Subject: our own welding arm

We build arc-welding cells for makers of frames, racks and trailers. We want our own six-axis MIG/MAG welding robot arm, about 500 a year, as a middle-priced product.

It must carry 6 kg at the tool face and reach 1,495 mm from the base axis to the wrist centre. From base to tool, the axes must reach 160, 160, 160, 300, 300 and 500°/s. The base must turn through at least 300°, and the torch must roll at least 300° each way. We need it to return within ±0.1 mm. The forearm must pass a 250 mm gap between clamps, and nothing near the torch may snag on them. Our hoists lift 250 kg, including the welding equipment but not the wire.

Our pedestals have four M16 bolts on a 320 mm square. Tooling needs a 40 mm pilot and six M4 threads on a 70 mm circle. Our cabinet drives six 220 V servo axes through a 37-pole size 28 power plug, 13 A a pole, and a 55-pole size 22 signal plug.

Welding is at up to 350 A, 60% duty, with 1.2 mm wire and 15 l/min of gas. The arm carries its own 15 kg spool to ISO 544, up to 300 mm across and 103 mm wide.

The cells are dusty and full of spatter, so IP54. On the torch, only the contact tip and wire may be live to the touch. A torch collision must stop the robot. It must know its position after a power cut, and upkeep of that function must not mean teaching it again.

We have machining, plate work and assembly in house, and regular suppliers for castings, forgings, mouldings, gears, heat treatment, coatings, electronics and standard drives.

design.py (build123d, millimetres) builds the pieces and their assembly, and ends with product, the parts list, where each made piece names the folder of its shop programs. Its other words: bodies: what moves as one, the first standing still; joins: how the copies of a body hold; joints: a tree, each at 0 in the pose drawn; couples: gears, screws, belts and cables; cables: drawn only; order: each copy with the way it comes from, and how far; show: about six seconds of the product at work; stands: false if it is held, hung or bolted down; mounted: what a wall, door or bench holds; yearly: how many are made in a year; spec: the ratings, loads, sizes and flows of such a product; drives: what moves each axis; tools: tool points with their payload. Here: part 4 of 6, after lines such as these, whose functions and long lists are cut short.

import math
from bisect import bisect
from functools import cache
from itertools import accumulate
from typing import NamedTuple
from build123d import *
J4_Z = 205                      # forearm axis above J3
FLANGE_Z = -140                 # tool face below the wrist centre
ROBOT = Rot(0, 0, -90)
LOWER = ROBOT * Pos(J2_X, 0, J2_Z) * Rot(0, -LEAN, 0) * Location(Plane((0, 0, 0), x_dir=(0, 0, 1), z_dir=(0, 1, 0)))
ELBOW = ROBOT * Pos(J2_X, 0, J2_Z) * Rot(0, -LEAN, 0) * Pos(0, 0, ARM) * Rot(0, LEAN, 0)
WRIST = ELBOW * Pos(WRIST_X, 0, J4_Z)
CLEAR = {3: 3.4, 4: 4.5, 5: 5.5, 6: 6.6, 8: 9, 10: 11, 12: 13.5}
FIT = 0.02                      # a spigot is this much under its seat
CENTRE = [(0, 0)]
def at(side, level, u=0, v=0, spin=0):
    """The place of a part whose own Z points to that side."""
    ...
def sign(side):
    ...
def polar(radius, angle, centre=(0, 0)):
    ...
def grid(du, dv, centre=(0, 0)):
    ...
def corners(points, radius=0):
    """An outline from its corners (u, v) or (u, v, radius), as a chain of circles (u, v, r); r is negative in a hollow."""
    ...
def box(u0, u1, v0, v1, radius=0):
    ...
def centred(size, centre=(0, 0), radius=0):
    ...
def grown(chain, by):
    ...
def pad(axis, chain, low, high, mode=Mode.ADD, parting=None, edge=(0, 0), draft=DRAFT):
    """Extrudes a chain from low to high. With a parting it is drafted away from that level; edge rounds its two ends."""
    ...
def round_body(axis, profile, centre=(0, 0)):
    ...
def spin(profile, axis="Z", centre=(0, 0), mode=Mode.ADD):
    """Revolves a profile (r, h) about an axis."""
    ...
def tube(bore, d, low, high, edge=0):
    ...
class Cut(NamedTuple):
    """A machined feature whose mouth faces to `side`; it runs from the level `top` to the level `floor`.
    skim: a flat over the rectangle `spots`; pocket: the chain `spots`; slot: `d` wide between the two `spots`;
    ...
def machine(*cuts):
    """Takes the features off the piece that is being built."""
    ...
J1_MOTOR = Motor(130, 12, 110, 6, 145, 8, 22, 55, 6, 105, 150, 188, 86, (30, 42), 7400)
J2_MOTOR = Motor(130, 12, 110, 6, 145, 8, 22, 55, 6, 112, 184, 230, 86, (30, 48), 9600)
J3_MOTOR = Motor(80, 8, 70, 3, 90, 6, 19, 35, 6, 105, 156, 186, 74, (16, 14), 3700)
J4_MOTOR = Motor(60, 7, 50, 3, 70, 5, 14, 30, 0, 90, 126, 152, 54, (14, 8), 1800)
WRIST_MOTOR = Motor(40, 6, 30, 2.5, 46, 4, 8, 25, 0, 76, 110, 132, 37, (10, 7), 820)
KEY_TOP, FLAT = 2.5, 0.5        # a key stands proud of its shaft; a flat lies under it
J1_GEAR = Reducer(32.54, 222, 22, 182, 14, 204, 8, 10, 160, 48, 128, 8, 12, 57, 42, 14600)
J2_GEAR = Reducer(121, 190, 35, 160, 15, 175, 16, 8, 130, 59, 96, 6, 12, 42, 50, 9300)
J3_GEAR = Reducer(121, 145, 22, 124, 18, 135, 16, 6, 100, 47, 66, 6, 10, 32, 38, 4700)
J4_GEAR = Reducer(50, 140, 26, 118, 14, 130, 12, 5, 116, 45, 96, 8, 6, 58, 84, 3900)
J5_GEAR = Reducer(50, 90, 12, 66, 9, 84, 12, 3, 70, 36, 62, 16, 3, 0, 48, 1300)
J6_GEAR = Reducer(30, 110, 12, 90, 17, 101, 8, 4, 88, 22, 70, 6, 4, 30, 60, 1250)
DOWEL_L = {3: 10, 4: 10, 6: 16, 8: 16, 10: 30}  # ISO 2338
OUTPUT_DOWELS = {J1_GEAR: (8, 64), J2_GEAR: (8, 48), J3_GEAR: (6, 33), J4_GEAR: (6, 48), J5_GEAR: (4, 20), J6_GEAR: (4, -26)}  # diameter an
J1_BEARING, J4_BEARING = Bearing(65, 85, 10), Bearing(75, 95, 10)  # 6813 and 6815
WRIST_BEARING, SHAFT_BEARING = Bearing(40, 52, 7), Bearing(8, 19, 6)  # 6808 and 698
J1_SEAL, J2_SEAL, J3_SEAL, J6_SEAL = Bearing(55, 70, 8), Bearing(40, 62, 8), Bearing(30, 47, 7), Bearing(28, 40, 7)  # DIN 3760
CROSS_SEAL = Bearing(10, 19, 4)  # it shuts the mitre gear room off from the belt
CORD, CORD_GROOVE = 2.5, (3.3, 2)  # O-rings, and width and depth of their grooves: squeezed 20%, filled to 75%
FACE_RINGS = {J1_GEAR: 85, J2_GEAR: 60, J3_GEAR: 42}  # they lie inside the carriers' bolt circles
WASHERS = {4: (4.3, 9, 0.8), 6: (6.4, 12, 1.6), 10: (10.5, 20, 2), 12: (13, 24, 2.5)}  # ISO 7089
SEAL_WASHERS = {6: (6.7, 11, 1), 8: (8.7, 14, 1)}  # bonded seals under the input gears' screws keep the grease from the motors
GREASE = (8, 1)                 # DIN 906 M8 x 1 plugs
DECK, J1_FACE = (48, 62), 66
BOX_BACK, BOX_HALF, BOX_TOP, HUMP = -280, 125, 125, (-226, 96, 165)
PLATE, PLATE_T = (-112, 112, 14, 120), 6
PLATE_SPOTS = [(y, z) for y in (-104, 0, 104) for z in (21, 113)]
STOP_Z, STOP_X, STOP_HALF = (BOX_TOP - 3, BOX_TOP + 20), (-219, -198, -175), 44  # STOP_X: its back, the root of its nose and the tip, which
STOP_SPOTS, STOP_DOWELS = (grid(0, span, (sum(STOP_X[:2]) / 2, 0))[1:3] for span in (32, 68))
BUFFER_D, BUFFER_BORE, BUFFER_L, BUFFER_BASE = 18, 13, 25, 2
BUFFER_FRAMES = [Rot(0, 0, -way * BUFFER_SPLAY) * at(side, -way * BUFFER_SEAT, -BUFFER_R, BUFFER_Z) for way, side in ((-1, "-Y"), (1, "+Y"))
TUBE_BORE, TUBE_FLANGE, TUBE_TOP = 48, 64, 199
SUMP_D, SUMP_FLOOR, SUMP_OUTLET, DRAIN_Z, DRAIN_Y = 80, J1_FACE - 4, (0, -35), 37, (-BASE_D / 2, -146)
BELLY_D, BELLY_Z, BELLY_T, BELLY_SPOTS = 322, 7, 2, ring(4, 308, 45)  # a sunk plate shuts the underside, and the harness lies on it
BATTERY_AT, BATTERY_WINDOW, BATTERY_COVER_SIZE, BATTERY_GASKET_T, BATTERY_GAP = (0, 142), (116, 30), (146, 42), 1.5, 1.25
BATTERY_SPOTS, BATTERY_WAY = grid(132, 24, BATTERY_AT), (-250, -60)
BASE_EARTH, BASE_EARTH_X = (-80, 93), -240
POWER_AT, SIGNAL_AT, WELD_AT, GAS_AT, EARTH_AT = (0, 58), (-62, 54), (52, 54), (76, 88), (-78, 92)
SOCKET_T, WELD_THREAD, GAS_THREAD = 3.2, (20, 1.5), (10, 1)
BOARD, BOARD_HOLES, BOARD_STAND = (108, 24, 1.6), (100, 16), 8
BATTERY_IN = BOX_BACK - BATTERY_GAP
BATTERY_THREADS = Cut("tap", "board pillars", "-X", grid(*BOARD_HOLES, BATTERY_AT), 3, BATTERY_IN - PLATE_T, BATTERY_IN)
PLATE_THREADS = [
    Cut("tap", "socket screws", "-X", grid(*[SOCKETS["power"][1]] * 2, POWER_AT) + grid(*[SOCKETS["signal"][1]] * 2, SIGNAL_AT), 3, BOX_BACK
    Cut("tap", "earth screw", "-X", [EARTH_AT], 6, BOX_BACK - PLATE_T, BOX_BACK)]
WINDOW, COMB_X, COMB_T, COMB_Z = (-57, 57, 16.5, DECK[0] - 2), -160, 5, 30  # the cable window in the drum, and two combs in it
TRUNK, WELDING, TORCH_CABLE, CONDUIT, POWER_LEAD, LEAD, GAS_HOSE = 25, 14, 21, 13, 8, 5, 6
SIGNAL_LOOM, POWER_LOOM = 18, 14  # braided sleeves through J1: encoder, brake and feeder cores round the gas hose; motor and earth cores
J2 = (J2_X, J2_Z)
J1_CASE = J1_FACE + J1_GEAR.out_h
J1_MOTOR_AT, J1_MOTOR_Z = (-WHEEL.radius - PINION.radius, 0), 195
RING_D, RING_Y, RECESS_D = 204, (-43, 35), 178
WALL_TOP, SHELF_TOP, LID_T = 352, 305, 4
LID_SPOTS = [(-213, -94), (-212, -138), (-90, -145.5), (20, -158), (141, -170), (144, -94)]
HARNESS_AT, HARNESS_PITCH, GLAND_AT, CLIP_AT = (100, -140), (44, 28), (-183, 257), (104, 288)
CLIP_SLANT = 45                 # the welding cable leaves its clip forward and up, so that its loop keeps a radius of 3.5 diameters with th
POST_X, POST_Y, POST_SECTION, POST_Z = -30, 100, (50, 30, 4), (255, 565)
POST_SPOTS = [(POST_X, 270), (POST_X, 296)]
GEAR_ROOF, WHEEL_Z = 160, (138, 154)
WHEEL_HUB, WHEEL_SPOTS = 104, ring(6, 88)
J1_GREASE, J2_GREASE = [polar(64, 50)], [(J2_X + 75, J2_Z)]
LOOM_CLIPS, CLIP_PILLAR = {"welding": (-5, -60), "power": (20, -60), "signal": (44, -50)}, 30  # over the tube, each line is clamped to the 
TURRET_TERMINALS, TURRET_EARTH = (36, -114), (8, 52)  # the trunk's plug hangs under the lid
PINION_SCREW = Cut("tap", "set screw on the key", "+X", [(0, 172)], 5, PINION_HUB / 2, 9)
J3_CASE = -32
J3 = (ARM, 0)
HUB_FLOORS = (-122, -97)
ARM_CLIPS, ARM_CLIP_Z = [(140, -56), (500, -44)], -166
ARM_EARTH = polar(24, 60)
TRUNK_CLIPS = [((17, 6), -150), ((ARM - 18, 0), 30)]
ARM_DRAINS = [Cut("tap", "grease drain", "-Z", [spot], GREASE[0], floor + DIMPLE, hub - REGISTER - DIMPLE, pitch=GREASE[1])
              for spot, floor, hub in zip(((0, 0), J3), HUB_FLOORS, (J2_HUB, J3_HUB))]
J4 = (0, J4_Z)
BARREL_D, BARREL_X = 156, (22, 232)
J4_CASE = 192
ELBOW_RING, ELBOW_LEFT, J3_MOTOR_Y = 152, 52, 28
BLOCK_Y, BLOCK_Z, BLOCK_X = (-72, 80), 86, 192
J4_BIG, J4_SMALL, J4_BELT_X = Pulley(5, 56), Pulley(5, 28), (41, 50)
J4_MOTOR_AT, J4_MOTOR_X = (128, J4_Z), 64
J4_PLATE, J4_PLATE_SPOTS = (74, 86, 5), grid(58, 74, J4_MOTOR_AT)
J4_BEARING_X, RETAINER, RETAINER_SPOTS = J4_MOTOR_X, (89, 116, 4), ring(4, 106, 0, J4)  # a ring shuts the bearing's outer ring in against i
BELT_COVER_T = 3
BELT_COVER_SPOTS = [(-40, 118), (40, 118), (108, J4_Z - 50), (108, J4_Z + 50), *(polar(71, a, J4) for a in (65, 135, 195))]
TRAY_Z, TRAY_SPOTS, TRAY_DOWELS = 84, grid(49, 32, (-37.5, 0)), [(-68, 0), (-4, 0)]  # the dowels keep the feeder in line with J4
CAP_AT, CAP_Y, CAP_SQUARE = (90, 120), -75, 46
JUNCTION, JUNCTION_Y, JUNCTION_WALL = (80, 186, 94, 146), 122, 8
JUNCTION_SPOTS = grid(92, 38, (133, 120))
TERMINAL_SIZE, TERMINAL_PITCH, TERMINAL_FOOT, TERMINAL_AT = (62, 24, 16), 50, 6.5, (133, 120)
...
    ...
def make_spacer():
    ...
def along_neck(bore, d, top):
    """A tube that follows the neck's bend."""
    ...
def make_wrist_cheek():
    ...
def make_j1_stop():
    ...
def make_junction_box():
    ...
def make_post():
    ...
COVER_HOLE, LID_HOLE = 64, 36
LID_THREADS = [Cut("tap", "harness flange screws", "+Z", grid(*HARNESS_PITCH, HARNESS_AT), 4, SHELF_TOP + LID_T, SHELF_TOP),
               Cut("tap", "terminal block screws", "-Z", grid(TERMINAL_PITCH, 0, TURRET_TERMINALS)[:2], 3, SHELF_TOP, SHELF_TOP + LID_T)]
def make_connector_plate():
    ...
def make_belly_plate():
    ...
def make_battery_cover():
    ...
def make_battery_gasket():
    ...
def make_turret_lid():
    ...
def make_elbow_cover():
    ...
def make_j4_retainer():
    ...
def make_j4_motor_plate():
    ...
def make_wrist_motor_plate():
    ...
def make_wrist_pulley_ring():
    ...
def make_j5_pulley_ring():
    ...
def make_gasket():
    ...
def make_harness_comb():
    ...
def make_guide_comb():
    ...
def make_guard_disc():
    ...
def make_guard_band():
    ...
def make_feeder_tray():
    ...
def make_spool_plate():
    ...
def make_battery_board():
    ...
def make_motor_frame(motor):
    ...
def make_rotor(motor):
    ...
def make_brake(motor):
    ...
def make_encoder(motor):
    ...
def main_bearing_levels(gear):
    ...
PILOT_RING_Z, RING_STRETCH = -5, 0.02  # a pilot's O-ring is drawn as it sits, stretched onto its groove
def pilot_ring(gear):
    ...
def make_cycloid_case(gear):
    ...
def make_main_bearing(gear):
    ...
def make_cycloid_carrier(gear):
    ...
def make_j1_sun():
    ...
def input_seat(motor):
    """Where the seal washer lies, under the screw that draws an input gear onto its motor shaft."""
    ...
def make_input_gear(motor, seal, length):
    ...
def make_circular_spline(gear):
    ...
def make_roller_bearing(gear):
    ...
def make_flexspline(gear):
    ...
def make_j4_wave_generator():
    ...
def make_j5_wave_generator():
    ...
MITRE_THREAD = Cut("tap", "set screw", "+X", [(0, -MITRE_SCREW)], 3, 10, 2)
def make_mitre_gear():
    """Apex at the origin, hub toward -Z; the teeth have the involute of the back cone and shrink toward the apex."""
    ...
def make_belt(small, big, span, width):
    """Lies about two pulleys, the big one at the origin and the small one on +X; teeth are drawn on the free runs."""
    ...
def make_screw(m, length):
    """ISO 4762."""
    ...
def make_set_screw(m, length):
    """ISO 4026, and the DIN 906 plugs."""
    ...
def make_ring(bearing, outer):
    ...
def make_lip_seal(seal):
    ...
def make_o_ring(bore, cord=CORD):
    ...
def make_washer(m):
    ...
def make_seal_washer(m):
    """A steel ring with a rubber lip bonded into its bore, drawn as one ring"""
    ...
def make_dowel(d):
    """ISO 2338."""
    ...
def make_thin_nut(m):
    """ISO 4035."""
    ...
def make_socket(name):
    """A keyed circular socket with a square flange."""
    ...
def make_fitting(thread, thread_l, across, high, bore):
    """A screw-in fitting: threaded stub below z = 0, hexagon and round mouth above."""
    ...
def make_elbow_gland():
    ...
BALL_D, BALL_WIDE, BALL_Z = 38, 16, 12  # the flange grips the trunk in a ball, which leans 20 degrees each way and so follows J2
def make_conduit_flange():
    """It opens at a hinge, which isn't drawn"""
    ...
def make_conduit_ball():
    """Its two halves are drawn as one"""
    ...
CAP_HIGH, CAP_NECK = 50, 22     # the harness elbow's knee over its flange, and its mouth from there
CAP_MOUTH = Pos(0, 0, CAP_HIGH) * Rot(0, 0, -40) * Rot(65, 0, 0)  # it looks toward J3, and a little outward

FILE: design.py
def make_conduit_elbow():
    """It opens at a hinge, which isn't drawn"""
    with BuildPart() as cap:
        pad("Z", box(-30, 30, -30, 30, 6), 0, 5)
        spin([(0, 4), (22, 4), (22, CAP_HIGH + 19, 10), (0, CAP_HIGH + 19)])
        with Locations(CAP_MOUTH):
            add(round_body("Z", tube(0, TRUNK + 9, 0, CAP_NECK, 1)))
            add(round_body("Z", tube(0, TRUNK, -4, CAP_NECK + 6)), mode=Mode.SUBTRACT)
        spin([(0, 0), (17, 0), (17, CAP_HIGH + 10, 12), (0, CAP_HIGH + 10)], mode=Mode.SUBTRACT)
        machine(Cut("clear", "screws", "+Z", grid(CAP_SQUARE, CAP_SQUARE), CLEAR[5], 5, 0))
    return cap.part


class Clip(NamedTuple):
    """A rubber-lined clamp on an M6 stud: its cable, the height of its eye, and how steeply the cable rises along X."""
    cable: float
    high: float
    tilt: float = 0
    stud: float = 10

    @property
    def eye(self):
        return Pos(0, 0, self.high) * Rot(0, 90 - self.tilt, 0)


CABLE_CLIP, SIGNAL_CLIP, TRUNK_CLIP = Clip(WELDING, 13), Clip(SIGNAL_LOOM, 15), Clip(TRUNK, 44, 15, 8)


@cache
def make_cable_clip(sizes):
    """It opens at a hinge, and swivels on its stalk if it has one; neither joint is drawn"""
    bore = sizes.cable + 4
    with BuildPart() as clip:
        spin([(0, -sizes.stud), (3, -sizes.stud, -0.5), (3, 0), (7, 0), (7, 4), (0, 4)])
        if sizes.tilt:  # a stalk up to the lowest place of its ring
            foot = (sizes.eye * Pos(bore / 2 + 0.5, 0, 0)).position
            pad("Y", corners([(-4, 3), (4, 3), (foot.X + 3.5, foot.Z + 2), (foot.X - 3.5, foot.Z - 2)]), -3, 3)
        with Locations(sizes.eye):
            add(round_body("Z", tube(0, bore + 3, -6, 6, 0.5)))
            add(round_body("Z", tube(0, bore, -7, 7)), mode=Mode.SUBTRACT)
    return clip.part


@cache
def make_clip_liner(sizes):
    """Both mouths are bell-shaped."""
    r = sizes.cable / 2
    half = [(r, 5, 6), (r + 2, 10), (r + 3.5, 10), (r + 3.5, 7.2), (r + 2, 7.2)]
    return turned([*half, *((u, -h, *rest) for u, h, *rest in half[::-1])])


PIPE_D, FITTING_STUD, FITTING_H = 6, 6, 16


def make_grease_elbow():
    with BuildPart() as elbow:
        add(make_fitting(GREASE[0], FITTING_STUD, 11, FITTING_H, 0))
        spin(tube(0, PIPE_D + 3, 0, FITTING_H, 0.5), "Y", (0, DECK[0] - DRAIN_Z))
        spin(tube(0, 4, -FITTING_STUD, DECK[0] - DRAIN_Z + 2.5), mode=Mode.SUBTRACT)
        spin(tube(0, 3.8, 0, FITTING_H), "Y", (0, DECK[0] - DRAIN_Z), Mode.SUBTRACT)
    return elbow.part


def make_grommet(hole, bore, wall):
    """Its head lies above z = 0, and its lip snaps out behind the wall."""
    r = hole / 2
    return turned([(bore / 2, -wall - 1.5), (r - 0.2, -wall - 1.5), (r + 0.6, -wall), (r, -wall), (r, 0), (r + 2, 0), (r + 2, 1.5, 0.7), (bore / 2, 1.5)])


def make_lead_grommet():
    under, over = BRIDGE[0][1], TUNNEL[0][1]
    with BuildPart() as grommet:
        pad("Z", grown(LEAD_SLOT, 1), under - 1, over + 1)
        pad("Z", grown(LEAD_SLOT, 3), under - 1.5, under)
        pad("Z", grown(LEAD_SLOT, 2), over, over + 2)
        machine(Cut("clear", "leads", "+Z", LEAD_SPOTS, LEAD, over + 2, under - 1.5))
    return grommet.part


def make_cover_lead_grommet():
    outside, inside = BARREL_X[0] - BELT_COVER_T, BARREL_X[0]
    with BuildPart() as grommet:
        pad("X", COVER_SLOT, outside, inside)
        pad("X", grown(COVER_SLOT, 2), outside - 4, outside)
        pad("X", grown(COVER_SLOT, 0.8), inside, inside + 1.5)
        machine(Cut("clear", "leads", "+X", [(y, COVER_LEAD_Z) for y in COVER_LEAD_YS], LEAD, inside + 1.5, outside - 4))
    return grommet.part


def make_access_plug():
    r = ACCESS_D / 2
    ribs = [spot for z in (-6, -3) for spot in ((r - 0.5, z), (r + 0.4, z + 2), (r - 0.5, z + 2.4))]
    return turned([(0, -6), *ribs, (r - 0.5, 0), (r + 2, 0), (r + 2, 1.5), (0, 2)])


LUG_T, LUG_L = 1, 16


def make_earth_lug():
    with BuildPart() as lug:
        pad("Z", [(0, 0, 6), (LUG_L - 4, 0, 2.5)], 0, LUG_T)
        spin(tube(0, 4.5, 8, LUG_L), "X", (0, 2.25))
        spin(tube(0, 6.4, 0, LUG_T), mode=Mode.SUBTRACT)
    return lug.part


def make_terminal_block():
    spots, high = grid(TERMINAL_PITCH, 0)[:2], TERMINAL_SIZE[2]
    with BuildPart() as block:
        pad("Z", centred(TERMINAL_SIZE[:2], radius=1), 0, high)
        machine(Cut("clear", "screws", "+Z", spots, CLEAR[3], high, 0), Cut("clear", "heads", "+Z", spots, 6.5, high, TERMINAL_FOOT))
    return block.part


PILLAR_THREAD = Cut("tap", "screw", "+Z", CENTRE, 3, BOARD_STAND, BOARD_STAND - 5.5)
CLIP_PILLAR_THREAD = Cut("tap", "clip", "+Z", CENTRE, 6, CLIP_PILLAR, CLIP_PILLAR - 12)


def make_pillar(thread, across, stud_l):
    with BuildPart() as pillar:
        with BuildSketch():
            RegularPolygon(across / 2, 6, major_radius=False)
        extrude(amount=thread.top)
        spin(tube(0, thread.d, -stud_l, 0))
        machine(thread)
    return pillar.part


STANDOFF_THREADS = [Cut("tap", "top", "+Z", CENTRE, 6, STANDOFF_H, STANDOFF_H - 7), Cut("tap", "bottom", "-Z", CENTRE, 6, 0, 7)]


def make_standoff():
    return turned([(0, 0), (9, 0), (12, 8), (12, STANDOFF_H - 8), (9, STANDOFF_H), (0, STANDOFF_H)], *STANDOFF_THREADS)


# ---------------------------------------------------------------- bought: welding kit
FEEDER_IN, FEEDER_OUT, FEEDER_SOCKET, FEEDER_MOUTH = -284, -88, (-100, 238), -12
FEEDER_SIDE = -72               # the feeder's drive is at welding voltage: an insulating cap shuts its motor in, and passes the lower arm with 13 mm of air

def make_feeder():
    x = FEEDER_X
    with BuildPart() as feeder:
        pad("Z", box(x - 72, x + 72, -38, 38, 6), FEEDER_FOOT, FEEDER_FOOT + 6)
        pad("Y", corners([(x - 56, FEEDER_FOOT + 2), (x + 56, FEEDER_FOOT + 2), (x + 80, 160, 20), (x + 80, 238, 4), (x - 80, 238, 4), (x - 80, 160, 20)]), -21, 21, edge=(2, 2))
        pad("Y", box(x - 54, x + 54, 168, 232, 10), 20, 30, edge=(0, 2))  # the door over the rolls
        for u in (x - 69, x + 69):  # pressure knobs
            spin([(0, 236), (5, 236), (5, 246), (10, 246), (10, 286, -1), (0, 286)], centre=(u, 6))
        spin(tube(0, 20, FEEDER_IN, x - 70, 1), "X", J4)
        spin([(0, x + 70), (16, x + 70), (16, FEEDER_OUT, -2), (0, FEEDER_OUT)], "X", J4)
        spin(tube(0, 20, J4_Z, FEEDER_SOCKET[1], 1), centre=(FEEDER_SOCKET[0], 0))
        spin(tube(0, 24, FEEDER_MOUTH, 14, 1), "Y", FEEDER_SOCKET)  # insulated welding socket
        spin([(0, -18), (56, -18), (56, FEEDER_SIDE, 8), (0, FEEDER_SIDE)], "Y", (x, J4_Z + 7))  # cap over the pancake motor
        machine(Cut("clear", "screws", "+Z", FEEDER_SPOTS, CLEAR[6], FEEDER_FOOT + 6, FEEDER_FOOT))
    return feeder.part


GUARD_FACE, SPINDLE_FACE = SHEET_T + GUARD_T, SHEET_T + 10
SPINDLE_THREADS = Cut("tap", "plate screws", "-Z", SPINDLE_SPOTS, 6, SHEET_T, SPINDLE_FACE)
SPOOL_Z = tuple(y - SPOOL_PLATE_Y for y in SPOOL_Y)
SPOOL_WEB = SPOOL_Z[1] - 26
# The hub takes the spools of ISO 544: bore 50.5 to 53, up to 103 wide and 300 across, with a drive hole of 10 on a radius of 44.5.
SPOOL_SEAT, SPOOL_WIDEST, DRIVE_HOLE, DRIVE_PIN = 50, 103, 10, polar(44.5, 145)
HUB_THREAD, NUT_H = (48, 3), 14
HUB_ENDS = (SPOOL_Z[1] - 6, SPOOL_Z[0] + SPOOL_WIDEST + NUT_H - 2)  # of its seat and of its thread
SPINDLE_NECK = 116


def make_spindle():
    return turned([(0, SHEET_T), (SPINDLE_D / 2, SHEET_T), (SPINDLE_D / 2, SPINDLE_FACE), (14, SPINDLE_FACE), (14, SPINDLE_NECK), (17, SPINDLE_NECK),
                   (17, SPINDLE_NECK + 6), (0, SPINDLE_NECK + 6)], SPINDLE_THREADS)


def make_spool_hub():
    with BuildPart() as hub:
        spin([(14.05, SPINDLE_FACE), (50, SPINDLE_FACE), (50, SPOOL_Z[0]), (SPOOL_SEAT / 2, SPOOL_Z[0]), (SPOOL_SEAT / 2, HUB_ENDS[0], -0.5), (HUB_THREAD[0] / 2, HUB_ENDS[0]),
              (HUB_THREAD[0] / 2, HUB_ENDS[1], -1), (19, HUB_ENDS[1]), (19, SPINDLE_NECK), (14.05, SPINDLE_NECK)])
        spin(tube(0, DRIVE_HOLE - 1, SPOOL_Z[0] - 1, SPOOL_Z[0] + 14, 1), centre=DRIVE_PIN)
    return hub.part


def make_spool_nut():
    with BuildPart() as nut:
        with BuildSketch(Plane.XY.offset(SPOOL_Z[1])):
            Circle(39)
            with PolarLocations(77, 6):
                Circle(45, mode=Mode.SUBTRACT)
            Circle(HUB_THREAD[0] / 2, mode=Mode.SUBTRACT)
        extrude(amount=NUT_H)
    return nut.part


def make_spool():
    (low, high), r, bore = SPOOL_Z, SPOOL_D / 2, SPOOL_SEAT / 2 + 0.25
    with BuildPart() as spool:
        spin([(bore, low), (r, low), (r, low + 5), (80, low + 5), (80, high - 5), (r, high - 5), (r, high), (78, high), (78, high - 3), (72, high - 3),
              (72, SPOOL_WEB), (32, SPOOL_WEB), (32, high), (bore, high)])
        spin(tube(58, 144, low + 6, SPOOL_WEB - 6), mode=Mode.SUBTRACT)
        spin(tube(DRIVE_HOLE, DRIVE_HOLE + 6, SPOOL_WEB - 1, high - 4), centre=DRIVE_PIN)
        machine(Cut("clear", "drive hole", "+Z", [DRIVE_PIN], DRIVE_HOLE, high, low))
    return spool.part


def make_wire():
    return turned(tube(160, 236, SPOOL_Z[0] + 5, SPOOL_Z[1] - 5))


SENSOR_SEAT = FLANGE_Z - 58
SENSOR_THREADS = Cut("tap", "neck holder screws", "-Z", HOLDER_SPOTS, 3, SENSOR_END, SENSOR_END + 10)
SENSOR_KEYWAY = Cut("skim", "keyway", "-Z", (0, 15.5, -(KEY_D + FIT) / 2, (KEY_D + FIT) / 2), 0, SENSOR_END, KEY_Z + 2)


def make_shock_sensor():
    top, bottom = FLANGE_Z, FLANGE_Z - 76
    return turned([(13, top + 4), ((TOOL_PILOT - FIT) / 2, top + 4, -0.5), ((TOOL_PILOT - FIT) / 2, top), (49, top, -1), (49, top - 11, -1), (44, top - 13), (44, top - 21),
                   (SENSOR_D / 2, top - 40), (SENSOR_D / 2, bottom, -1.5), (SENSOR_NOSE / 2, bottom), (SENSOR_NOSE / 2, SENSOR_END), (SENSOR_PILOT / 2, SENSOR_END, -0.5),
                   (SENSOR_PILOT / 2, bottom), (13, bottom)],
                  Cut("clear", "screws", "-Z", TOOL_SPOTS, CLEAR[4], bottom, top), Cut("clear", "heads", "-Z", TOOL_SPOTS, 8, bottom, SENSOR_SEAT),
                  Cut("clear", "dowel", "+Z", [TOOL_DOWEL], 4.05, top, top - 6), SENSOR_THREADS, SENSOR_KEYWAY)


def make_neck_sleeve():
    return along_neck(NECK_D - 0.06, NECK_SLEEVE_D, SOCKET_Z[0] - 0.2)


def make_neck_plug():
    """It has a nib to pull it by."""
    r = HOLDER_WAY.d / 2
    return turned([(0, 0), (r - 0.4, 0), (r + 0.2, 1.5), (r + 0.2, 6), (1.5, 6), (1.5, 8), (2.2, 9), (0, 10)])


def make_insulator():
    return turned(INSULATOR)


def make_contact_tip():
    end = TIP_Z + TIP_STUD - TIP_L
    return turned([(0.6, end), (2, end), (4, end + 7), (4, TIP_Z), (3, TIP_Z), (3, TIP_Z + TIP_STUD, -0.5), (0.6, TIP_Z + TIP_STUD)])


# ---------------------------------------------------------------- places
J1_UNIT, J1_DRIVE = ROBOT * at("-Z", J1_CASE), ROBOT * at("-Z", J1_MOTOR_Z, *J1_MOTOR_AT)
J2_UNIT, J2_OUTPUT, J2_DRIVE = ROBOT * at("-Y", RING_Y[0], *J2), LOWER * at("-Z", RING_Y[0]), ROBOT * at("-Y", 0, *J2, spin=90)
J3_UNIT, J3_OUTPUT, J3_DRIVE = ELBOW * at("-Y", J3_CASE), LOWER * at("-Z", J3_CASE, *J3), ELBOW * at("-Y", J3_MOTOR_Y)
J4_UNIT, J4_AXIS, J4_DRIVE = ELBOW * at("+X", J4_CASE, *J4), ELBOW * at("+X", 0, *J4), ELBOW * at("-X", J4_MOTOR_X, *J4_MOTOR_AT, spin=90)
J5_UNIT, J5_DRIVE = WRIST * at("+Y", J5_CASE), WRIST * at("-Y", -BAY_FLOOR, *J5_MOTOR_AT, spin=90)
J6_UNIT, J6_DRIVE = WRIST * at("-Z", J6_CASE), WRIST * at("+Y", BAY_FLOOR, *J6_MOTOR_AT, spin=-90)
HALF_TOOTH = 180 / MITRE.teeth
CROSS, UPRIGHT = WRIST * at("+Y", 0), WRIST * Pos(0, SHAFT_Y, 0) * Rot(0, 0, -90)
CROSS_MITRE = WRIST * at("-Y", SHAFT_Y, spin=HALF_TOOTH)
TIP = WRIST * NOZZLE_FRAME
J1_PINION_AT = ROBOT * Pos(*J1_MOTOR_AT, 0)
J4_PULLEY_AT, J5_DRIVER, J6_DRIVER = J4_DRIVE * Pos(0, 0, 4.5), J5_DRIVE * Pos(0, 0, 5), J6_DRIVE * Pos(0, 0, 4.5)
J5_DRIVEN, J6_DRIVEN = WRIST * at("+Y", -105), WRIST * at("-Y", 104.5, spin=HALF_TOOTH)
PLATE_OUT, PLATE_IN = BOX_BACK - PLATE_T, BOX_BACK
BOARD_PLACE = ROBOT * at("+X", BATTERY_IN + BOARD_STAND, *BATTERY_AT)
CAP_PLACE = ELBOW * at("-Y", CAP_Y, *CAP_AT)
EARTH_PLACES = [ROBOT * at("+X", PLATE_IN, *EARTH_AT), ELBOW * at("-X", J4_MOTOR_X, *ELBOW_EARTH, spin=90),
                ROBOT * at("-X", BASE_EARTH_X, *BASE_EARTH), LOWER * at("-Z", HUB_FLOORS[0], *ARM_EARTH, spin=-60), ROBOT * at("+Z", J1_MOTOR_Z, *TURRET_EARTH)]
GROMMET_PLACES = [ELBOW * at(cut.side, cut.top, *spot) for cut in JUNCTION_LEADS for spot in cut.spots]
TERMINAL_PLACES = [ELBOW * at("-Y", JUNCTION_Y - JUNCTION_WALL, *TERMINAL_AT), ROBOT * at("-Z", SHELF_TOP, *TURRET_TERMINALS)]
IN_TUBE, TUBE_TWIST = {"signal": (11, -85), "power": (11.5, 165), "welding": (13.5, 50)}, 90  # radius and angle of each line at the foot of the J1 tube, and the bundle's lay up to its top


def slope(spot):
    return math.degrees(math.atan2(spot[1], spot[0]))


def in_tube(name, share):
    radius, angle = IN_TUBE[name]
    return polar(radius, angle + share * TUBE_TWIST)


LOOM_CLIP_PLACES = {name: ROBOT * at("+Z", J1_MOTOR_Z + CLIP_PILLAR, *spot, spin=slope([a - b for a, b in zip(spot, in_tube(name, 1))])) for name, spot in LOOM_CLIPS.items()}
CLIP_PLACES = [ROBOT * at("-Y", -176, *CLIP_AT, spin=CLIP_SLANT), *(LOWER * at("-Z", ARM_CLIP_Z, *spot) for spot in ARM_CLIPS), LOOM_CLIP_PLACES["welding"], LOOM_CLIP_PLACES["power"]]
TRUNK_CLIP_PLACES = [LOWER * at("-Z", floor, *spot, spin=-way) for (spot, way), floor in zip(TRUNK_CLIPS, HUB_FLOORS)]


def on_set_screw(frame, cut, tip, length):
    """The place of a set screw in its thread, with its tip at that radius."""
    return frame * at(cut.side, tip + length, *cut.spots[0])


class Screws(NamedTuple):
    """Socket screws whose heads lie on `level` and face to `side` of a frame."""
    body: str
    frame: Location
    side: str
    level: float
    spots: list
    m: int
    length: int


def motor_screws(body, place, motor, length):
    return Screws(body, place, "-Z", -motor.flange, motor.spots(), motor.screw, length)


def flange_screws(body, place, gear, length):
    return Screws(body, place, "+Z", gear.flange_h, gear.spots(), gear.screw, length)


# Screws are class 12.9; all but the earth, battery, board, pinch and neck screws are set with thread locker, and so are the set screws.
# The J4 output screws get 10 N m: 8 kN each, which is 105 MPa under their washers and holds 480 N m by friction.
SCREWS = {
    "Plate screw": Screws("base", ROBOT, "-X", PLATE_OUT, PLATE_SPOTS, 5, 12),
    "Socket screw": Screws("base", ROBOT, "-X", PLATE_OUT - SOCKET_T, PLATE_THREADS[0].spots, 3, 8),
    "Earth screw": Screws("base", EARTH_PLACES[0], "+Z", 2 * LUG_T, CENTRE, 6, 8),
    "Elbow earth screw": Screws("elbow", EARTH_PLACES[1], "+Z", 2 * LUG_T, CENTRE, 6, 8),
    "Base earth screw": Screws("base", EARTH_PLACES[2], "+Z", 2 * LUG_T, CENTRE, 6, 8),
    "Arm earth screw": Screws("lower arm", EARTH_PLACES[3], "+Z", 2 * LUG_T, CENTRE, 6, 8),
    "Turret earth screw": Screws("turret", EARTH_PLACES[4], "+Z", 2 * LUG_T, CENTRE, 6, 8),
    "Battery cover screw": Screws("base", ROBOT, "-X", BATTERY_IN - PLATE_T, BATTERY_SPOTS, 4, 16),
    "Board screw": Screws("base", BOARD_PLACE, "+Z", BOARD[2], grid(*BOARD_HOLES), 3, 6),
    "Buffer screw": Screws("base", ROBOT, "+Z", STOP_Z[1], STOP_SPOTS, 10, 40),
    "Right cup screw": Screws("base", ROBOT * BUFFER_FRAMES[0], "+Z", BUFFER_BASE, CENTRE, 4, 8),
    "Left cup screw": Screws("base", ROBOT * BUFFER_FRAMES[1], "+Z", BUFFER_BASE, CENTRE, 4, 8),
    "Belly plate screw": Screws("base", ROBOT, "-Z", BELLY_Z - BELLY_T, BELLY_SPOTS, 4, 10),
    "J1 carrier screw": Screws("base", ROBOT, "-Z", DECK[0], J1_GEAR.out_spots(), 12, 40),
    "J1 case screw": flange_screws("turret", J1_UNIT, J1_GEAR, 40),
    "J1 wheel screw": Screws("j1 gear", ROBOT, "+Z", WHEEL_Z[1] - 6, WHEEL_SPOTS, 6, 16),
    "J1 motor screw": motor_screws("turret", J1_DRIVE, J1_MOTOR, 25),
    "Lid screw": Screws("turret", ROBOT, "+Z", SHELF_TOP + LID_T, LID_SPOTS, 4, 12),
    "Harness flange screw": Screws("turret", ROBOT, "+Z", SHELF_TOP + LID_T + 4, LID_THREADS[0].spots, 4, 8),
    "Turret terminal screw": Screws("turret", ROBOT, "-Z", SHELF_TOP - TERMINAL_FOOT, LID_THREADS[1].spots, 3, 10),
    "J2 case screw": flange_screws("turret", J2_UNIT, J2_GEAR, 50),
    "J2 motor screw": motor_screws("turret", J2_DRIVE, J2_MOTOR, 25),
    "J2 input screw": Screws("j2 rotor", J2_DRIVE, "+Z", input_seat(J2_MOTOR) + SEAL_WASHERS[8][2], CENTRE, 8, 35),
    "Post screw": Screws("turret", ROBOT, "+Y", POST_Y + POST_WALL, POST_SPOTS, 8, 16),
    "Spacer screw": Screws("turret", ROBOT, "-Y", POST_FAR - POST_WALL, SPACER_SPOTS, 8, 16),
    "Spool plate screw": Screws("turret", SPOOL_FRAME, "+Z", SHEET_T, PLATE_SPACERS, 8, 16),
    "Spindle screw": Screws("turret", SPOOL_FRAME, "-Z", 0, SPINDLE_SPOTS, 6, 12),
    "Guard screw": Screws("turret", SPOOL_FRAME, "+Z", GUARD_FACE + WASHERS[4][2], GUARD_THREADS.spots, 4, 8),
    "J2 carrier screw": Screws("lower arm", LOWER, "-Z", HUB_FLOORS[0] - WASHERS[12][2], J2_GEAR.out_spots(), 12, 40),
    "J3 carrier screw": Screws("lower arm", LOWER, "-Z", HUB_FLOORS[1] - WASHERS[10][2], J3_GEAR.out_spots(J3), 10, 35),
    "J3 case screw": flange_screws("elbow", J3_UNIT, J3_GEAR, 35),
    "J3 motor screw": motor_screws("elbow", J3_DRIVE, J3_MOTOR, 20),
    "J3 input screw": Screws("j3 rotor", J3_DRIVE, "+Z", input_seat(J3_MOTOR) + SEAL_WASHERS[6][2], CENTRE, 6, 30),
    "J4 reducer screw": flange_screws("elbow", J4_UNIT, J4_GEAR, 35),
    "J4 shaft screw": Screws("j4 input", J4_AXIS, "-Z", J4_SHAFT_X[1], J4_FLANGE_SPOTS, 4, 14),
    "Retainer screw": Screws("elbow", ELBOW, "-X", J4_BEARING_X - RETAINER[2], RETAINER_SPOTS, 4, 12),
    "J4 pulley screw": Screws("j4 input", J4_AXIS, "-Z", J4_PULLEY_X[0] + 3.5, J4_PULLEY_SPOTS, 3, 14),
    "J4 motor screw": motor_screws("elbow", J4_DRIVE, J4_MOTOR, 12),
    "J4 plate screw": Screws("elbow", ELBOW, "-X", J4_MOTOR_X - J4_PLATE[2], J4_PLATE_SPOTS, 4, 12),
    "Elbow cover screw": Screws("elbow", ELBOW, "-X", BARREL_X[0] - BELT_COVER_T, BELT_COVER_SPOTS, 4, 12),
    "Harness elbow screw": Screws("elbow", CAP_PLACE, "+Z", 5, grid(CAP_SQUARE, CAP_SQUARE), 5, 16),
    "Junction box screw": Screws("elbow", ELBOW, "+Y", BLOCK_Y[1] + 27, JUNCTION_SPOTS, 4, 35),
    "Terminal screw": Screws("elbow", ELBOW, "-Y", JUNCTION_Y - JUNCTION_WALL - TERMINAL_FOOT, TERMINAL_SPOTS, 3, 10),
    "Tray screw": Screws("elbow", ELBOW, "+Z", TRAY_Z + SHEET_T, TRAY_SPOTS, 6, 16),
    "Standoff screw": Screws("elbow", ELBOW, "-Z", TRAY_Z, FEEDER_SPOTS, 6, 10),
    "Feeder screw": Screws("elbow", ELBOW, "+Z", FEEDER_FOOT + 6, FEEDER_SPOTS, 6, 12),
    "J4 output screw": Screws("forearm", WRIST, "+X", DISC_X[1] + WASHERS[6][2], J4_GEAR.out_spots(), 6, 30),
    "J5 reducer screw": Screws("forearm", WRIST, "-Y", J5_CASE, J5_GEAR.spots(), 3, 20),
    "J5 motor screw": motor_screws("forearm", J5_DRIVE, WRIST_MOTOR, 10),
    "J6 motor screw": motor_screws("forearm", J6_DRIVE, WRIST_MOTOR, 10),
    "J5 plate screw": Screws("forearm", WRIST, "-Y", -BAY_FLOOR - WRIST_PLATE[2], grid(*WRIST_PLATE_SQUARE, J5_MOTOR_AT), 4, 12),
    "J6 plate screw": Screws("forearm", WRIST, "+Y", BAY_FLOOR + WRIST_PLATE[2], grid(*WRIST_PLATE_SQUARE, J6_MOTOR_AT), 4, 12),
    "Hub screw": Screws("forearm", WRIST, "+Y", HUB_Y[1], HUB_SPOTS, 4, 12),
    "Right cover screw": Screws("forearm", WRIST, "-Y", -COVER_SEAT, COVER_SPOTS, 4, 16),
    "Left cover screw": Screws("forearm", WRIST, "+Y", COVER_SEAT, COVER_SPOTS, 4, 16),
    "J5 output screw": Screws("wrist", WRIST, "+Y", CHEEK_Y[1] - 3, J5_GEAR.out_spots(), 3, 16),
    "Foot screw": Screws("wrist", WRIST, "-Z", ROOF, FOOT_SPOTS, 5, 16),
    "J6 reducer screw": flange_screws("wrist", J6_UNIT, J6_GEAR, 20),
    "J6 wheel screw": Screws("j6 input", WRIST, "+Z", J6_GEAR_Z[1], J6_WHEEL_SPOTS, 3, 14),
    "J6 output screw": Screws("torch", WRIST, "-Z", FLANGE_Z + 5, J6_GEAR.out_spots(), 4, 16),
    "Sensor screw": Screws("torch", WRIST, "-Z", SENSOR_SEAT, TOOL_SPOTS, 4, 65),
    "Holder screw": Screws("torch", WRIST, "-Z", HOLDER_SEAT, HOLDER_SPOTS, 3, 20),
    "Pinch screw": Screws("torch", WRIST, "-X", PINCH_SEAT, [PINCH_AT], 5, 16),
    "Neck screw": Screws("torch", WRIST, "+Y", COLLAR_SCREW[0].floor, [COLLAR_SCREW_AT], 4, 12),
}


def screws(name):
    s = SCREWS[name]
    return [s.frame * at(s.side, s.level, *spot) * make_screw(s.m, s.length) for spot in s.spots]


def washers(name):
    """They spread the load of that screw's heads on aluminium and acrylic."""
    s = SCREWS[name]
    return [s.frame * at(s.side, s.level, *spot) * Pos(0, 0, -WASHERS[s.m][2]) * make_washer(s.m) for spot in s.spots]


def output_dowel(gear):
    d, radius = OUTPUT_DOWELS[gear]
    return Pos(radius, 0, gear.out_h - DOWEL_L[d] / 2) * make_dowel(d)


def face_ring(gear):
    return Pos(0, 0, gear.out_h - CORD_GROOVE[1] + CORD / 2)


GREASE_PLACES = [ROBOT * at("+Z", 182, *J1_GREASE[0]), ROBOT * at("-Y", DRAIN_Y[0] + 1, 0, DRAIN_Z), ROBOT * at("+Y", 0, *J2_GREASE[0]),
                 *(LOWER * at("-Z", drain.top, *drain.spots[0]) for drain in ARM_DRAINS), ELBOW * at("+Y", J3_MOTOR_Y, *J3_GREASE[0]),
                 *(WRIST * at(port.side, port.top - 2 * sign(port.side), *port.spots[0]) for port in WRIST_GREASE)]
SMALL_SET_SCREWS = [*(on_set_screw(place, WRIST_PULLEY.set_screws[0], SHAFT_D / 2 - FLAT, 5) for place in (J5_DRIVER, J6_DRIVER, J6_DRIVEN)),
                    on_set_screw(J5_DRIVEN, J5_PULLEY.set_screws[0], J5_SHAFT / 2 - FLAT, 5),
                    *(on_set_screw(place, MITRE_THREAD, SHAFT_D / 2 - FLAT, 5) for place in (CROSS_MITRE, UPRIGHT)),
                    *(on_set_screw(place, WRIST_PULLEY.set_screws[1], SHAFT_D / 2, 5) for place in (J5_DRIVER, J6_DRIVER, J6_DRIVEN)),
                    on_set_screw(J5_DRIVEN, J5_PULLEY.set_screws[1], J5_SHAFT / 2, 5)]
J4_SET_SCREWS = [on_set_screw(J4_PULLEY_AT, cut, J4_MOTOR.shaft / 2 - flat, 6) for cut, flat in zip(J4_MOTOR_PULLEY.set_screws, (FLAT, 0))]
CABLE_END = 30                  # the torch cable's rotating end stands this high in the shock sensor
PLUG_SPOTS = [*((BRIDGE[1][0], *spot) for spot in TOP_SCREWS), ZERO_HOLE]
SHAFT_BEARING_PLACES = [*(CROSS * Pos(0, 0, y) for y in CROSS_BEARINGS), *(UPRIGHT * Pos(0, 0, z) for z in UPRIGHT_BEARINGS)]

if __name__ == "__main__":
    wrist_pulley, wrist_plate, gasket, mitre = make_wrist_pulley(), make_wrist_motor_plate(), make_gasket(), make_mitre_gear()
    j1_main, j2_main, j3_main = (make_main_bearing(gear) for gear in (J1_GEAR, J2_GEAR, J3_GEAR))
    pillar, clip_pillar = make_pillar(PILLAR_THREAD, 5.5, PLATE_T), make_pillar(CLIP_PILLAR_THREAD, 10, 8)
    standoff, spacer, dowel, terminal_block = make_standoff(), make_spacer(), make_dowel(4), make_terminal_block()
    shim, access_plug, comb, limiter = turned(tube(SHAFT_D + 0.1, 11, 0, 1)), make_access_plug(), make_harness_comb(), turned(tube(*LIMITER[:2], 0, LIMITER[2]))
    buffer, j1_liner, guide_comb, pulley_ring = make_j1_buffer(), make_j1_liner(), make_guide_comb(), make_wrist_pulley_ring()
    lock_washer, lug, grommet = turned(tube(6.4, 11, 0, LUG_T)), make_earth_lug(), make_grommet(8, LEAD, 3)
    assembly = Compound(children=[
        ROBOT * make_base(),  # Base-1
        ROBOT * make_j1_tube(),  # J1 tube-1
        ROBOT * make_j1_stop(),  # J1 stop-1
        *[ROBOT * frame * buffer for frame in BUFFER_FRAMES],  # J1 buffer
        *[ROBOT * Pos(*spot, STOP_Z[0] - DOWEL_L[10] / 2) * make_dowel(10) for spot in STOP_DOWELS],  # Stop dowel
        *[ROBOT * at(side, level) * j1_liner for side, level in (("-Z", DECK[0]), ("+Z", TUBE_TOP))],  # J1 liner
        ROBOT * make_belly_plate(),  # Belly plate-1

        ROBOT * at("-Z", DECK[0], *SUMP_OUTLET) * make_grease_elbow(),  # Grease elbow-1
        ROBOT * at("+Y", DRAIN_Y[1], 0, DRAIN_Z) * make_fitting(GREASE[0], FITTING_STUD, 11, FITTING_H, 4),  # Grease union-1
        ROBOT * make_connector_plate(),  # Connector plate-1
        ROBOT * at("-X", PLATE_OUT, *POWER_AT) * make_socket("power"),  # Power socket-1
        ROBOT * at("-X", PLATE_OUT, *SIGNAL_AT) * make_socket("signal"),  # Signal socket-1
        ROBOT * at("-X", PLATE_OUT, *WELD_AT) * make_fitting(WELD_THREAD[0], 18, 27, 24, 0),  # Welding socket-1
        ROBOT * at("+X", PLATE_IN, *WELD_AT) * make_thin_nut(WELD_THREAD[0]),  # Welding socket nut-1
        ROBOT * at("-X", PLATE_OUT, *GAS_AT) * make_fitting(GAS_THREAD[0], 14, 14, 20, 5),  # Gas coupling-1
        ROBOT * at("+X", PLATE_IN, *GAS_AT) * make_thin_nut(GAS_THREAD[0]),  # Gas coupling nut-1
        ROBOT * make_battery_cover(),  # Battery cover-1
        ROBOT * make_battery_gasket(),  # Battery gasket-1
        *[ROBOT * at("+X", BATTERY_IN, *spot) * pillar for spot in BATTERY_THREADS.spots],  # Pillar
        *[place * lock_washer for place in EARTH_PLACES],  # Earth washer
        *[place * Pos(0, 0, LUG_T) * lug for place in EARTH_PLACES],  # Earth lug
        *[ROBOT * Pos(x, 0, 0) * comb for x in (0, COMB_T)],  # Harness comb
        BOARD_PLACE * make_battery_board(),  # Battery board-1
        J1_UNIT * make_cycloid_carrier(J1_GEAR),  # J1 carrier-1
        J1_UNIT * output_dowel(J1_GEAR),  # J1 dowel-1
        J1_UNIT * make_cycloid_case(J1_GEAR),  # J1 case-1
        *[J1_UNIT * Pos(0, 0, z) * j1_main for z in main_bearing_levels(J1_GEAR)],  # J1 main bearing
        ROBOT * make_j1_sun(),  # J1 sun gear-1
        J1_UNIT * Pos(0, 0, PILOT_RING_Z) * make_o_ring(pilot_ring(J1_GEAR)),  # J1 pilot O-ring-1
        J1_UNIT * face_ring(J1_GEAR) * make_o_ring(FACE_RINGS[J1_GEAR]),  # J1 face O-ring-1
        ROBOT * make_j1_wheel(),  # J1 wheel-1
        ROBOT * Pos(0, 0, GEAR_ROOF) * make_ring(J1_BEARING, False),  # J1 bearing inner-1
        ROBOT * Pos(0, 0, GEAR_ROOF) * make_ring(J1_BEARING, True),  # J1 bearing outer-1
        ROBOT * Pos(0, 0, J1_MOTOR_Z - J1_SEAL.width) * make_lip_seal(J1_SEAL),  # J1 seal-1
        ROBOT * make_turret(),  # Turret-1
        J1_DRIVE * Pos(0, 0, CORD_GROOVE[1] / 2) * make_o_ring(J1_MOTOR.pilot),  # J1 motor O-ring-1
        J1_DRIVE * make_motor_frame(J1_MOTOR),  # J1 stator-1
        J1_DRIVE * Rot(0, 0, 180) * make_rotor(J1_MOTOR),  # J1 rotor-1
        J1_DRIVE * make_brake(J1_MOTOR),  # J1 brake-1
        J1_DRIVE * make_encoder(J1_MOTOR),  # J1 encoder-1
        J1_PINION_AT * Rot(0, 0, 180) * make_j1_pinion(),  # J1 pinion-1
        on_set_screw(J1_PINION_AT * Rot(0, 0, 180), PINION_SCREW, J1_MOTOR.shaft / 2 + KEY_TOP, 5) * make_set_screw(5, 5),  # Pinion set screw-1
        ROBOT * make_turret_lid(),  # Turret lid-1
        ROBOT * Pos(*HARNESS_AT, SHELF_TOP + LID_T) * make_conduit_flange(),  # Harness flange-1
        ROBOT * Pos(*HARNESS_AT, SHELF_TOP + LID_T + BALL_Z) * make_conduit_ball(),  # Harness ball-1
        ROBOT * at("-Y", -150, *GLAND_AT) * make_elbow_gland(),  # Welding gland-1
        *[place * make_cable_clip(CABLE_CLIP) for place in CLIP_PLACES],  # Cable clip
        *[place * CABLE_CLIP.eye * make_clip_liner(CABLE_CLIP) for place in CLIP_PLACES],  # Clip liner
        LOOM_CLIP_PLACES["signal"] * make_cable_clip(SIGNAL_CLIP),  # Signal clip-1
        LOOM_CLIP_PLACES["signal"] * SIGNAL_CLIP.eye * make_clip_liner(SIGNAL_CLIP),  # Signal clip liner-1
        *[ROBOT * Pos(*spot, J1_MOTOR_Z) * clip_pillar for spot in LOOM_CLIPS.values()],  # Clip pillar
        *[place * make_cable_clip(TRUNK_CLIP) for place in TRUNK_CLIP_PLACES],  # Trunk clip
        *[place * TRUNK_CLIP.eye * make_clip_liner(TRUNK_CLIP) for place in TRUNK_CLIP_PLACES],  # Trunk clip liner
        *[place * make_set_screw(GREASE[0], 8) for place in GREASE_PLACES],  # Grease plug
        J2_UNIT * make_cycloid_case(J2_GEAR),  # J2 case-1
        *[J2_UNIT * Pos(0, 0, z) * j2_main for z in main_bearing_levels(J2_GEAR)],  # J2 main bearing
        J2_OUTPUT * make_cycloid_carrier(J2_GEAR),  # J2 carrier-1
        J2_OUTPUT * output_dowel(J2_GEAR),  # J2 dowel-1
        J2_DRIVE * make_input_gear(J2_MOTOR, J2_SEAL, 90),  # J2 input gear-1
        J2_DRIVE * Pos(0, 0, input_seat(J2_MOTOR)) * make_seal_washer(J2_MOTOR.screw),  # J2 seal washer-1
        J2_UNIT * Pos(0, 0, PILOT_RING_Z) * make_o_ring(pilot_ring(J2_GEAR)),  # J2 pilot O-ring-1
        J2_UNIT * face_ring(J2_GEAR) * make_o_ring(FACE_RINGS[J2_GEAR]),  # J2 face O-ring-1
        ROBOT * at("+Y", -9 - J2_SEAL.width, *J2) * make_lip_seal(J2_SEAL),  # J2 seal-1
        J2_DRIVE * make_motor_frame(J2_MOTOR),  # J2 stator-1
        J2_DRIVE * make_rotor(J2_MOTOR),  # J2 rotor-1
        J2_DRIVE * make_brake(J2_MOTOR),  # J2 brake-1
        J2_DRIVE * make_encoder(J2_MOTOR),  # J2 encoder-1
        ROBOT * make_post(),  # Spool post-1
        *[ROBOT * at("+Y", POST_FAR, *spot) * spacer for spot in SPACER_SPOTS],  # Spacer
        SPOOL_FRAME * make_spool_plate(),  # Spool plate-1
        SPOOL_FRAME * make_guard_disc(),  # Guard disc-1
        SPOOL_FRAME * make_guard_band(),  # Guard band-1
        *washers("Guard screw"),  # Guard washer
        SPOOL_FRAME * make_spindle(),  # Spool spindle-1
        SPOOL_FRAME * make_spool_hub(),  # Spool hub-1
        SPOOL_FRAME * make_spool(),  # Spool-1
        SPOOL_FRAME * make_wire(),  # Wire-1
        SPOOL_FRAME * make_spool_nut(),  # Spool nut-1
        SPOOL_FRAME * at("+X", SPOOL_ARM, *COUPLING_AT) * make_fitting(COUPLING_THREAD[0], COUPLING_STUB, 24, 30, 3),  # Conduit coupling-1
        SPOOL_FRAME * at("-X", SPOOL_ARM - SHEET_T, *COUPLING_AT) * turned(tube(COUPLING_THREAD[0] + 0.5, COUPLING_DISC[0], 0, COUPLING_DISC[1])),  # Coupling washer-1
        SPOOL_FRAME * at("-X", SPOOL_ARM - SHEET_T - COUPLING_DISC[1], *COUPLING_AT) * make_thin_nut(COUPLING_THREAD[0]),  # Conduit coupling nut-1
        LOWER * make_lower_arm(),  # Lower arm-1
        *washers("J2 carrier screw"),  # J2 washer
        *washers("J3 carrier screw"),  # J3 washer
        J3_OUTPUT * make_cycloid_carrier(J3_GEAR),  # J3 carrier-1
        J3_OUTPUT * output_dowel(J3_GEAR),  # J3 dowel-1
        J3_UNIT * make_cycloid_case(J3_GEAR),  # J3 case-1
        *[J3_UNIT * Pos(0, 0, z) * j3_main for z in main_bearing_levels(J3_GEAR)],  # J3 main bearing
        J3_DRIVE * make_input_gear(J3_MOTOR, J3_SEAL, 92),  # J3 input gear-1
        J3_DRIVE * Pos(0, 0, input_seat(J3_MOTOR)) * make_seal_washer(J3_MOTOR.screw),  # J3 seal washer-1
        J3_UNIT * Pos(0, 0, PILOT_RING_Z) * make_o_ring(pilot_ring(J3_GEAR)),  # J3 pilot O-ring-1
        J3_UNIT * face_ring(J3_GEAR) * make_o_ring(FACE_RINGS[J3_GEAR]),  # J3 face O-ring-1
        ELBOW * at("+Y", J3_MOTOR_Y - 6 - J3_SEAL.width) * make_lip_seal(J3_SEAL),  # J3 seal-1
        J3_DRIVE * make_motor_frame(J3_MOTOR),  # J3 stator-1
        J3_DRIVE * make_rotor(J3_MOTOR),  # J3 rotor-1
        J3_DRIVE * make_brake(J3_MOTOR),  # J3 brake-1
        J3_DRIVE * make_encoder(J3_MOTOR),  # J3 encoder-1
        ELBOW * make_elbow(),  # Elbow-1
        ELBOW * make_elbow_cover(),  # Elbow cover-1
        ELBOW * at("-X", BARREL_X[0] - BELT_COVER_T, *J4) * make_grommet(COVER_HOLE, GUIDE_OD - 0.2, BELT_COVER_T),  # Cover grommet-1
        ELBOW * make_cover_lead_grommet(),  # Cover lead grommet-1
        *[place * grommet for place in GROMMET_PLACES],  # Grommet
        ELBOW * make_junction_box(),  # Junction box-1
        *[place * terminal_block for place in TERMINAL_PLACES],  # Terminal block
        CAP_PLACE * make_conduit_elbow(),  # Harness elbow-1
        J4_DRIVE * make_motor_frame(J4_MOTOR),  # J4 stator-1
        J4_DRIVE * make_rotor(J4_MOTOR),  # J4 rotor-1
        J4_DRIVE * make_brake(J4_MOTOR),  # J4 brake-1
        J4_DRIVE * make_encoder(J4_MOTOR),  # J4 encoder-1
        J4_DRIVE * Rot(0, 0, 90) * make_j4_motor_plate(),  # J4 motor plate-1
        J4_PULLEY_AT * make_j4_motor_pulley(),  # J4 motor pulley-1
        *[place * make_set_screw(4, 6) for place in J4_SET_SCREWS],  # J4 set screw
        J4_AXIS * Pos(0, 0, J4_BELT_X[0]) * make_belt(J4_SMALL, J4_BIG, J4_MOTOR_AT[0], J4_BELT_X[1] - J4_BELT_X[0]),  # J4 belt-1
        J4_AXIS * make_j4_pulley(),  # J4 pulley-1
        J4_AXIS * make_j4_spacer(),  # J4 spacer-1
        J4_AXIS * make_j4_shaft(),  # J4 shaft-1
        J4_AXIS * Pos(0, 0, J4_BEARING_X) * make_ring(J4_BEARING, False),  # J4 bearing inner-1
        J4_AXIS * Pos(0, 0, J4_BEARING_X) * make_ring(J4_BEARING, True),  # J4 bearing outer-1
        ELBOW * make_j4_retainer(),  # J4 retainer-1
        J4_UNIT * make_circular_spline(J4_GEAR),  # J4 circular spline-1
        J4_UNIT * make_roller_bearing(J4_GEAR),  # J4 roller bearing-1
        J4_UNIT * make_flexspline(J4_GEAR),  # J4 flexspline-1
        J4_UNIT * output_dowel(J4_GEAR),  # J4 dowel-1
        J4_UNIT * make_j4_wave_generator(),  # J4 wave generator-1
        ELBOW * make_feeder_tray(),  # Feeder tray-1
        *[ELBOW * Pos(*spot, TRAY_Z - 6) * dowel for spot in TRAY_DOWELS],  # Tray dowel
        *[ELBOW * Pos(*spot, TRAY_Z + SHEET_T) * standoff for spot in FEEDER_SPOTS],  # Standoff
        ELBOW * make_feeder(),  # Wire feeder-1
        WRIST * make_forearm(),  # Forearm-1
        WRIST * at("+X", 0) * make_guide_tube(),  # Guide tube-1
        WRIST * at("+X", 0) * make_torch_guide(),  # Torch guide-1
        *[WRIST * Pos(x, 0, 0) * guide_comb for x in GUIDE_COMBS],  # Guide comb
        *washers("J4 output screw"),  # J4 washer
        *[WRIST * at("+X", *spot) * access_plug for spot in PLUG_SPOTS],  # Access plug
        *[WRIST * Pos(0, way * (RIM_Y + GASKET_GAP / 2), 0) * gasket for way in (-1, 1)],  # Gasket
        *[WRIST * at(side, sign(side) * RIM_Y, *spot) * limiter for side in ("-Y", "+Y") for spot in COVER_SPOTS],  # Limiter
        WRIST * make_lead_grommet(),  # Lead grommet-1
        WRIST * make_right_cover(),  # Right cover-1
        WRIST * make_left_cover(),  # Left cover-1
        *[place * make_motor_frame(WRIST_MOTOR) for place in (J5_DRIVE, J6_DRIVE)],  # Wrist stator
        *[place * make_rotor(WRIST_MOTOR) for place in (J5_DRIVE, J6_DRIVE)],  # Wrist rotor
        *[place * make_brake(WRIST_MOTOR) for place in (J5_DRIVE, J6_DRIVE)],  # Wrist brake
        *[place * make_encoder(WRIST_MOTOR) for place in (J5_DRIVE, J6_DRIVE)],  # Wrist encoder
        *[place * Rot(0, 0, 90) * wrist_plate for place in (J5_DRIVE, J6_DRIVE)],  # Wrist motor plate
        *[place * wrist_pulley for place in (J5_DRIVER, J6_DRIVER, J6_DRIVEN)],  # Wrist pulley
        *[place * pulley_ring for place in (J5_DRIVER, J6_DRIVER, J6_DRIVEN)],  # Wrist pulley ring
        J5_DRIVEN * make_j5_pulley(),  # J5 pulley-1
        J5_DRIVEN * make_j5_pulley_ring(),  # J5 pulley ring-1
        *[place * make_set_screw(3, 5) for place in SMALL_SET_SCREWS],  # Set screw
        WRIST * at("-Y", J5_BELT_Y, spin=slope(J5_MOTOR_AT)) * make_belt(SMALL, BIG, J5_SPAN, BELT_WIDE),  # J5 belt-1
        WRIST * at("-Y", J6_BELT_Y, spin=slope(J6_MOTOR_AT)) * make_belt(SMALL, SMALL, J6_SPAN, BELT_WIDE),  # J6 belt-1
        J5_UNIT * make_circular_spline(J5_GEAR),  # J5 circular spline-1
        J5_UNIT * make_roller_bearing(J5_GEAR),  # J5 roller bearing-1
        J5_UNIT * make_flexspline(J5_GEAR),  # J5 flexspline-1
        J5_UNIT * output_dowel(J5_GEAR),  # J5 dowel-1
        J5_UNIT * make_j5_wave_generator(),  # J5 wave generator-1
        CROSS * make_j6_input_hub(),  # J6 input hub-1
        CROSS * Rot(0, 0, -HALF_TOOTH) * make_cross_shaft(),  # Cross shaft-1
        CROSS * Pos(0, 0, HUB_NOSES[1] - CROSS_SEAL.width) * make_lip_seal(CROSS_SEAL),  # Cross shaft seal-1
        CROSS * Pos(0, 0, HUB_Y[0]) * make_ring(WRIST_BEARING, False),  # Wrist bearing inner-1
        CROSS * Pos(0, 0, HUB_Y[0]) * make_ring(WRIST_BEARING, True),  # Wrist bearing outer-1
        *[place * make_ring(SHAFT_BEARING, False) for place in SHAFT_BEARING_PLACES],  # Shaft bearing inner
        *[place * make_ring(SHAFT_BEARING, True) for place in SHAFT_BEARING_PLACES],  # Shaft bearing outer
        *[place * shim for place in (CROSS * Pos(0, 0, SHAFT_Y + MITRE_BACK), UPRIGHT * Pos(0, 0, -MITRE_BACK - 1))],  # Shim
        *[place * mitre for place in (CROSS_MITRE, UPRIGHT)],  # Mitre gear
        WRIST * make_wrist_cheek(),  # Wrist cheek-1
        *[WRIST * Pos(*spot, DRUM_Z[1] - 5.5) * dowel for spot in FOOT_DOWELS],  # Cheek dowel
        WRIST * make_wrist_housing(),  # Wrist housing-1
        WRIST * make_seal_tube(),  # Seal tube-1
        WRIST * make_cable_bush(),  # Cable bush-1
        UPRIGHT * make_sleeve(),  # Sleeve-1
        on_set_screw(WRIST, SLEEVE_SCREW, (SLEEVE_D - FIT) / 2, 16) * make_set_screw(5, 16),  # Sleeve set screw-1
        UPRIGHT * make_pinion_shaft(),  # Pinion shaft-1
        WRIST * make_j6_wheel(),  # J6 wheel-1
        J6_UNIT * make_circular_spline(J6_GEAR),  # J6 circular spline-1
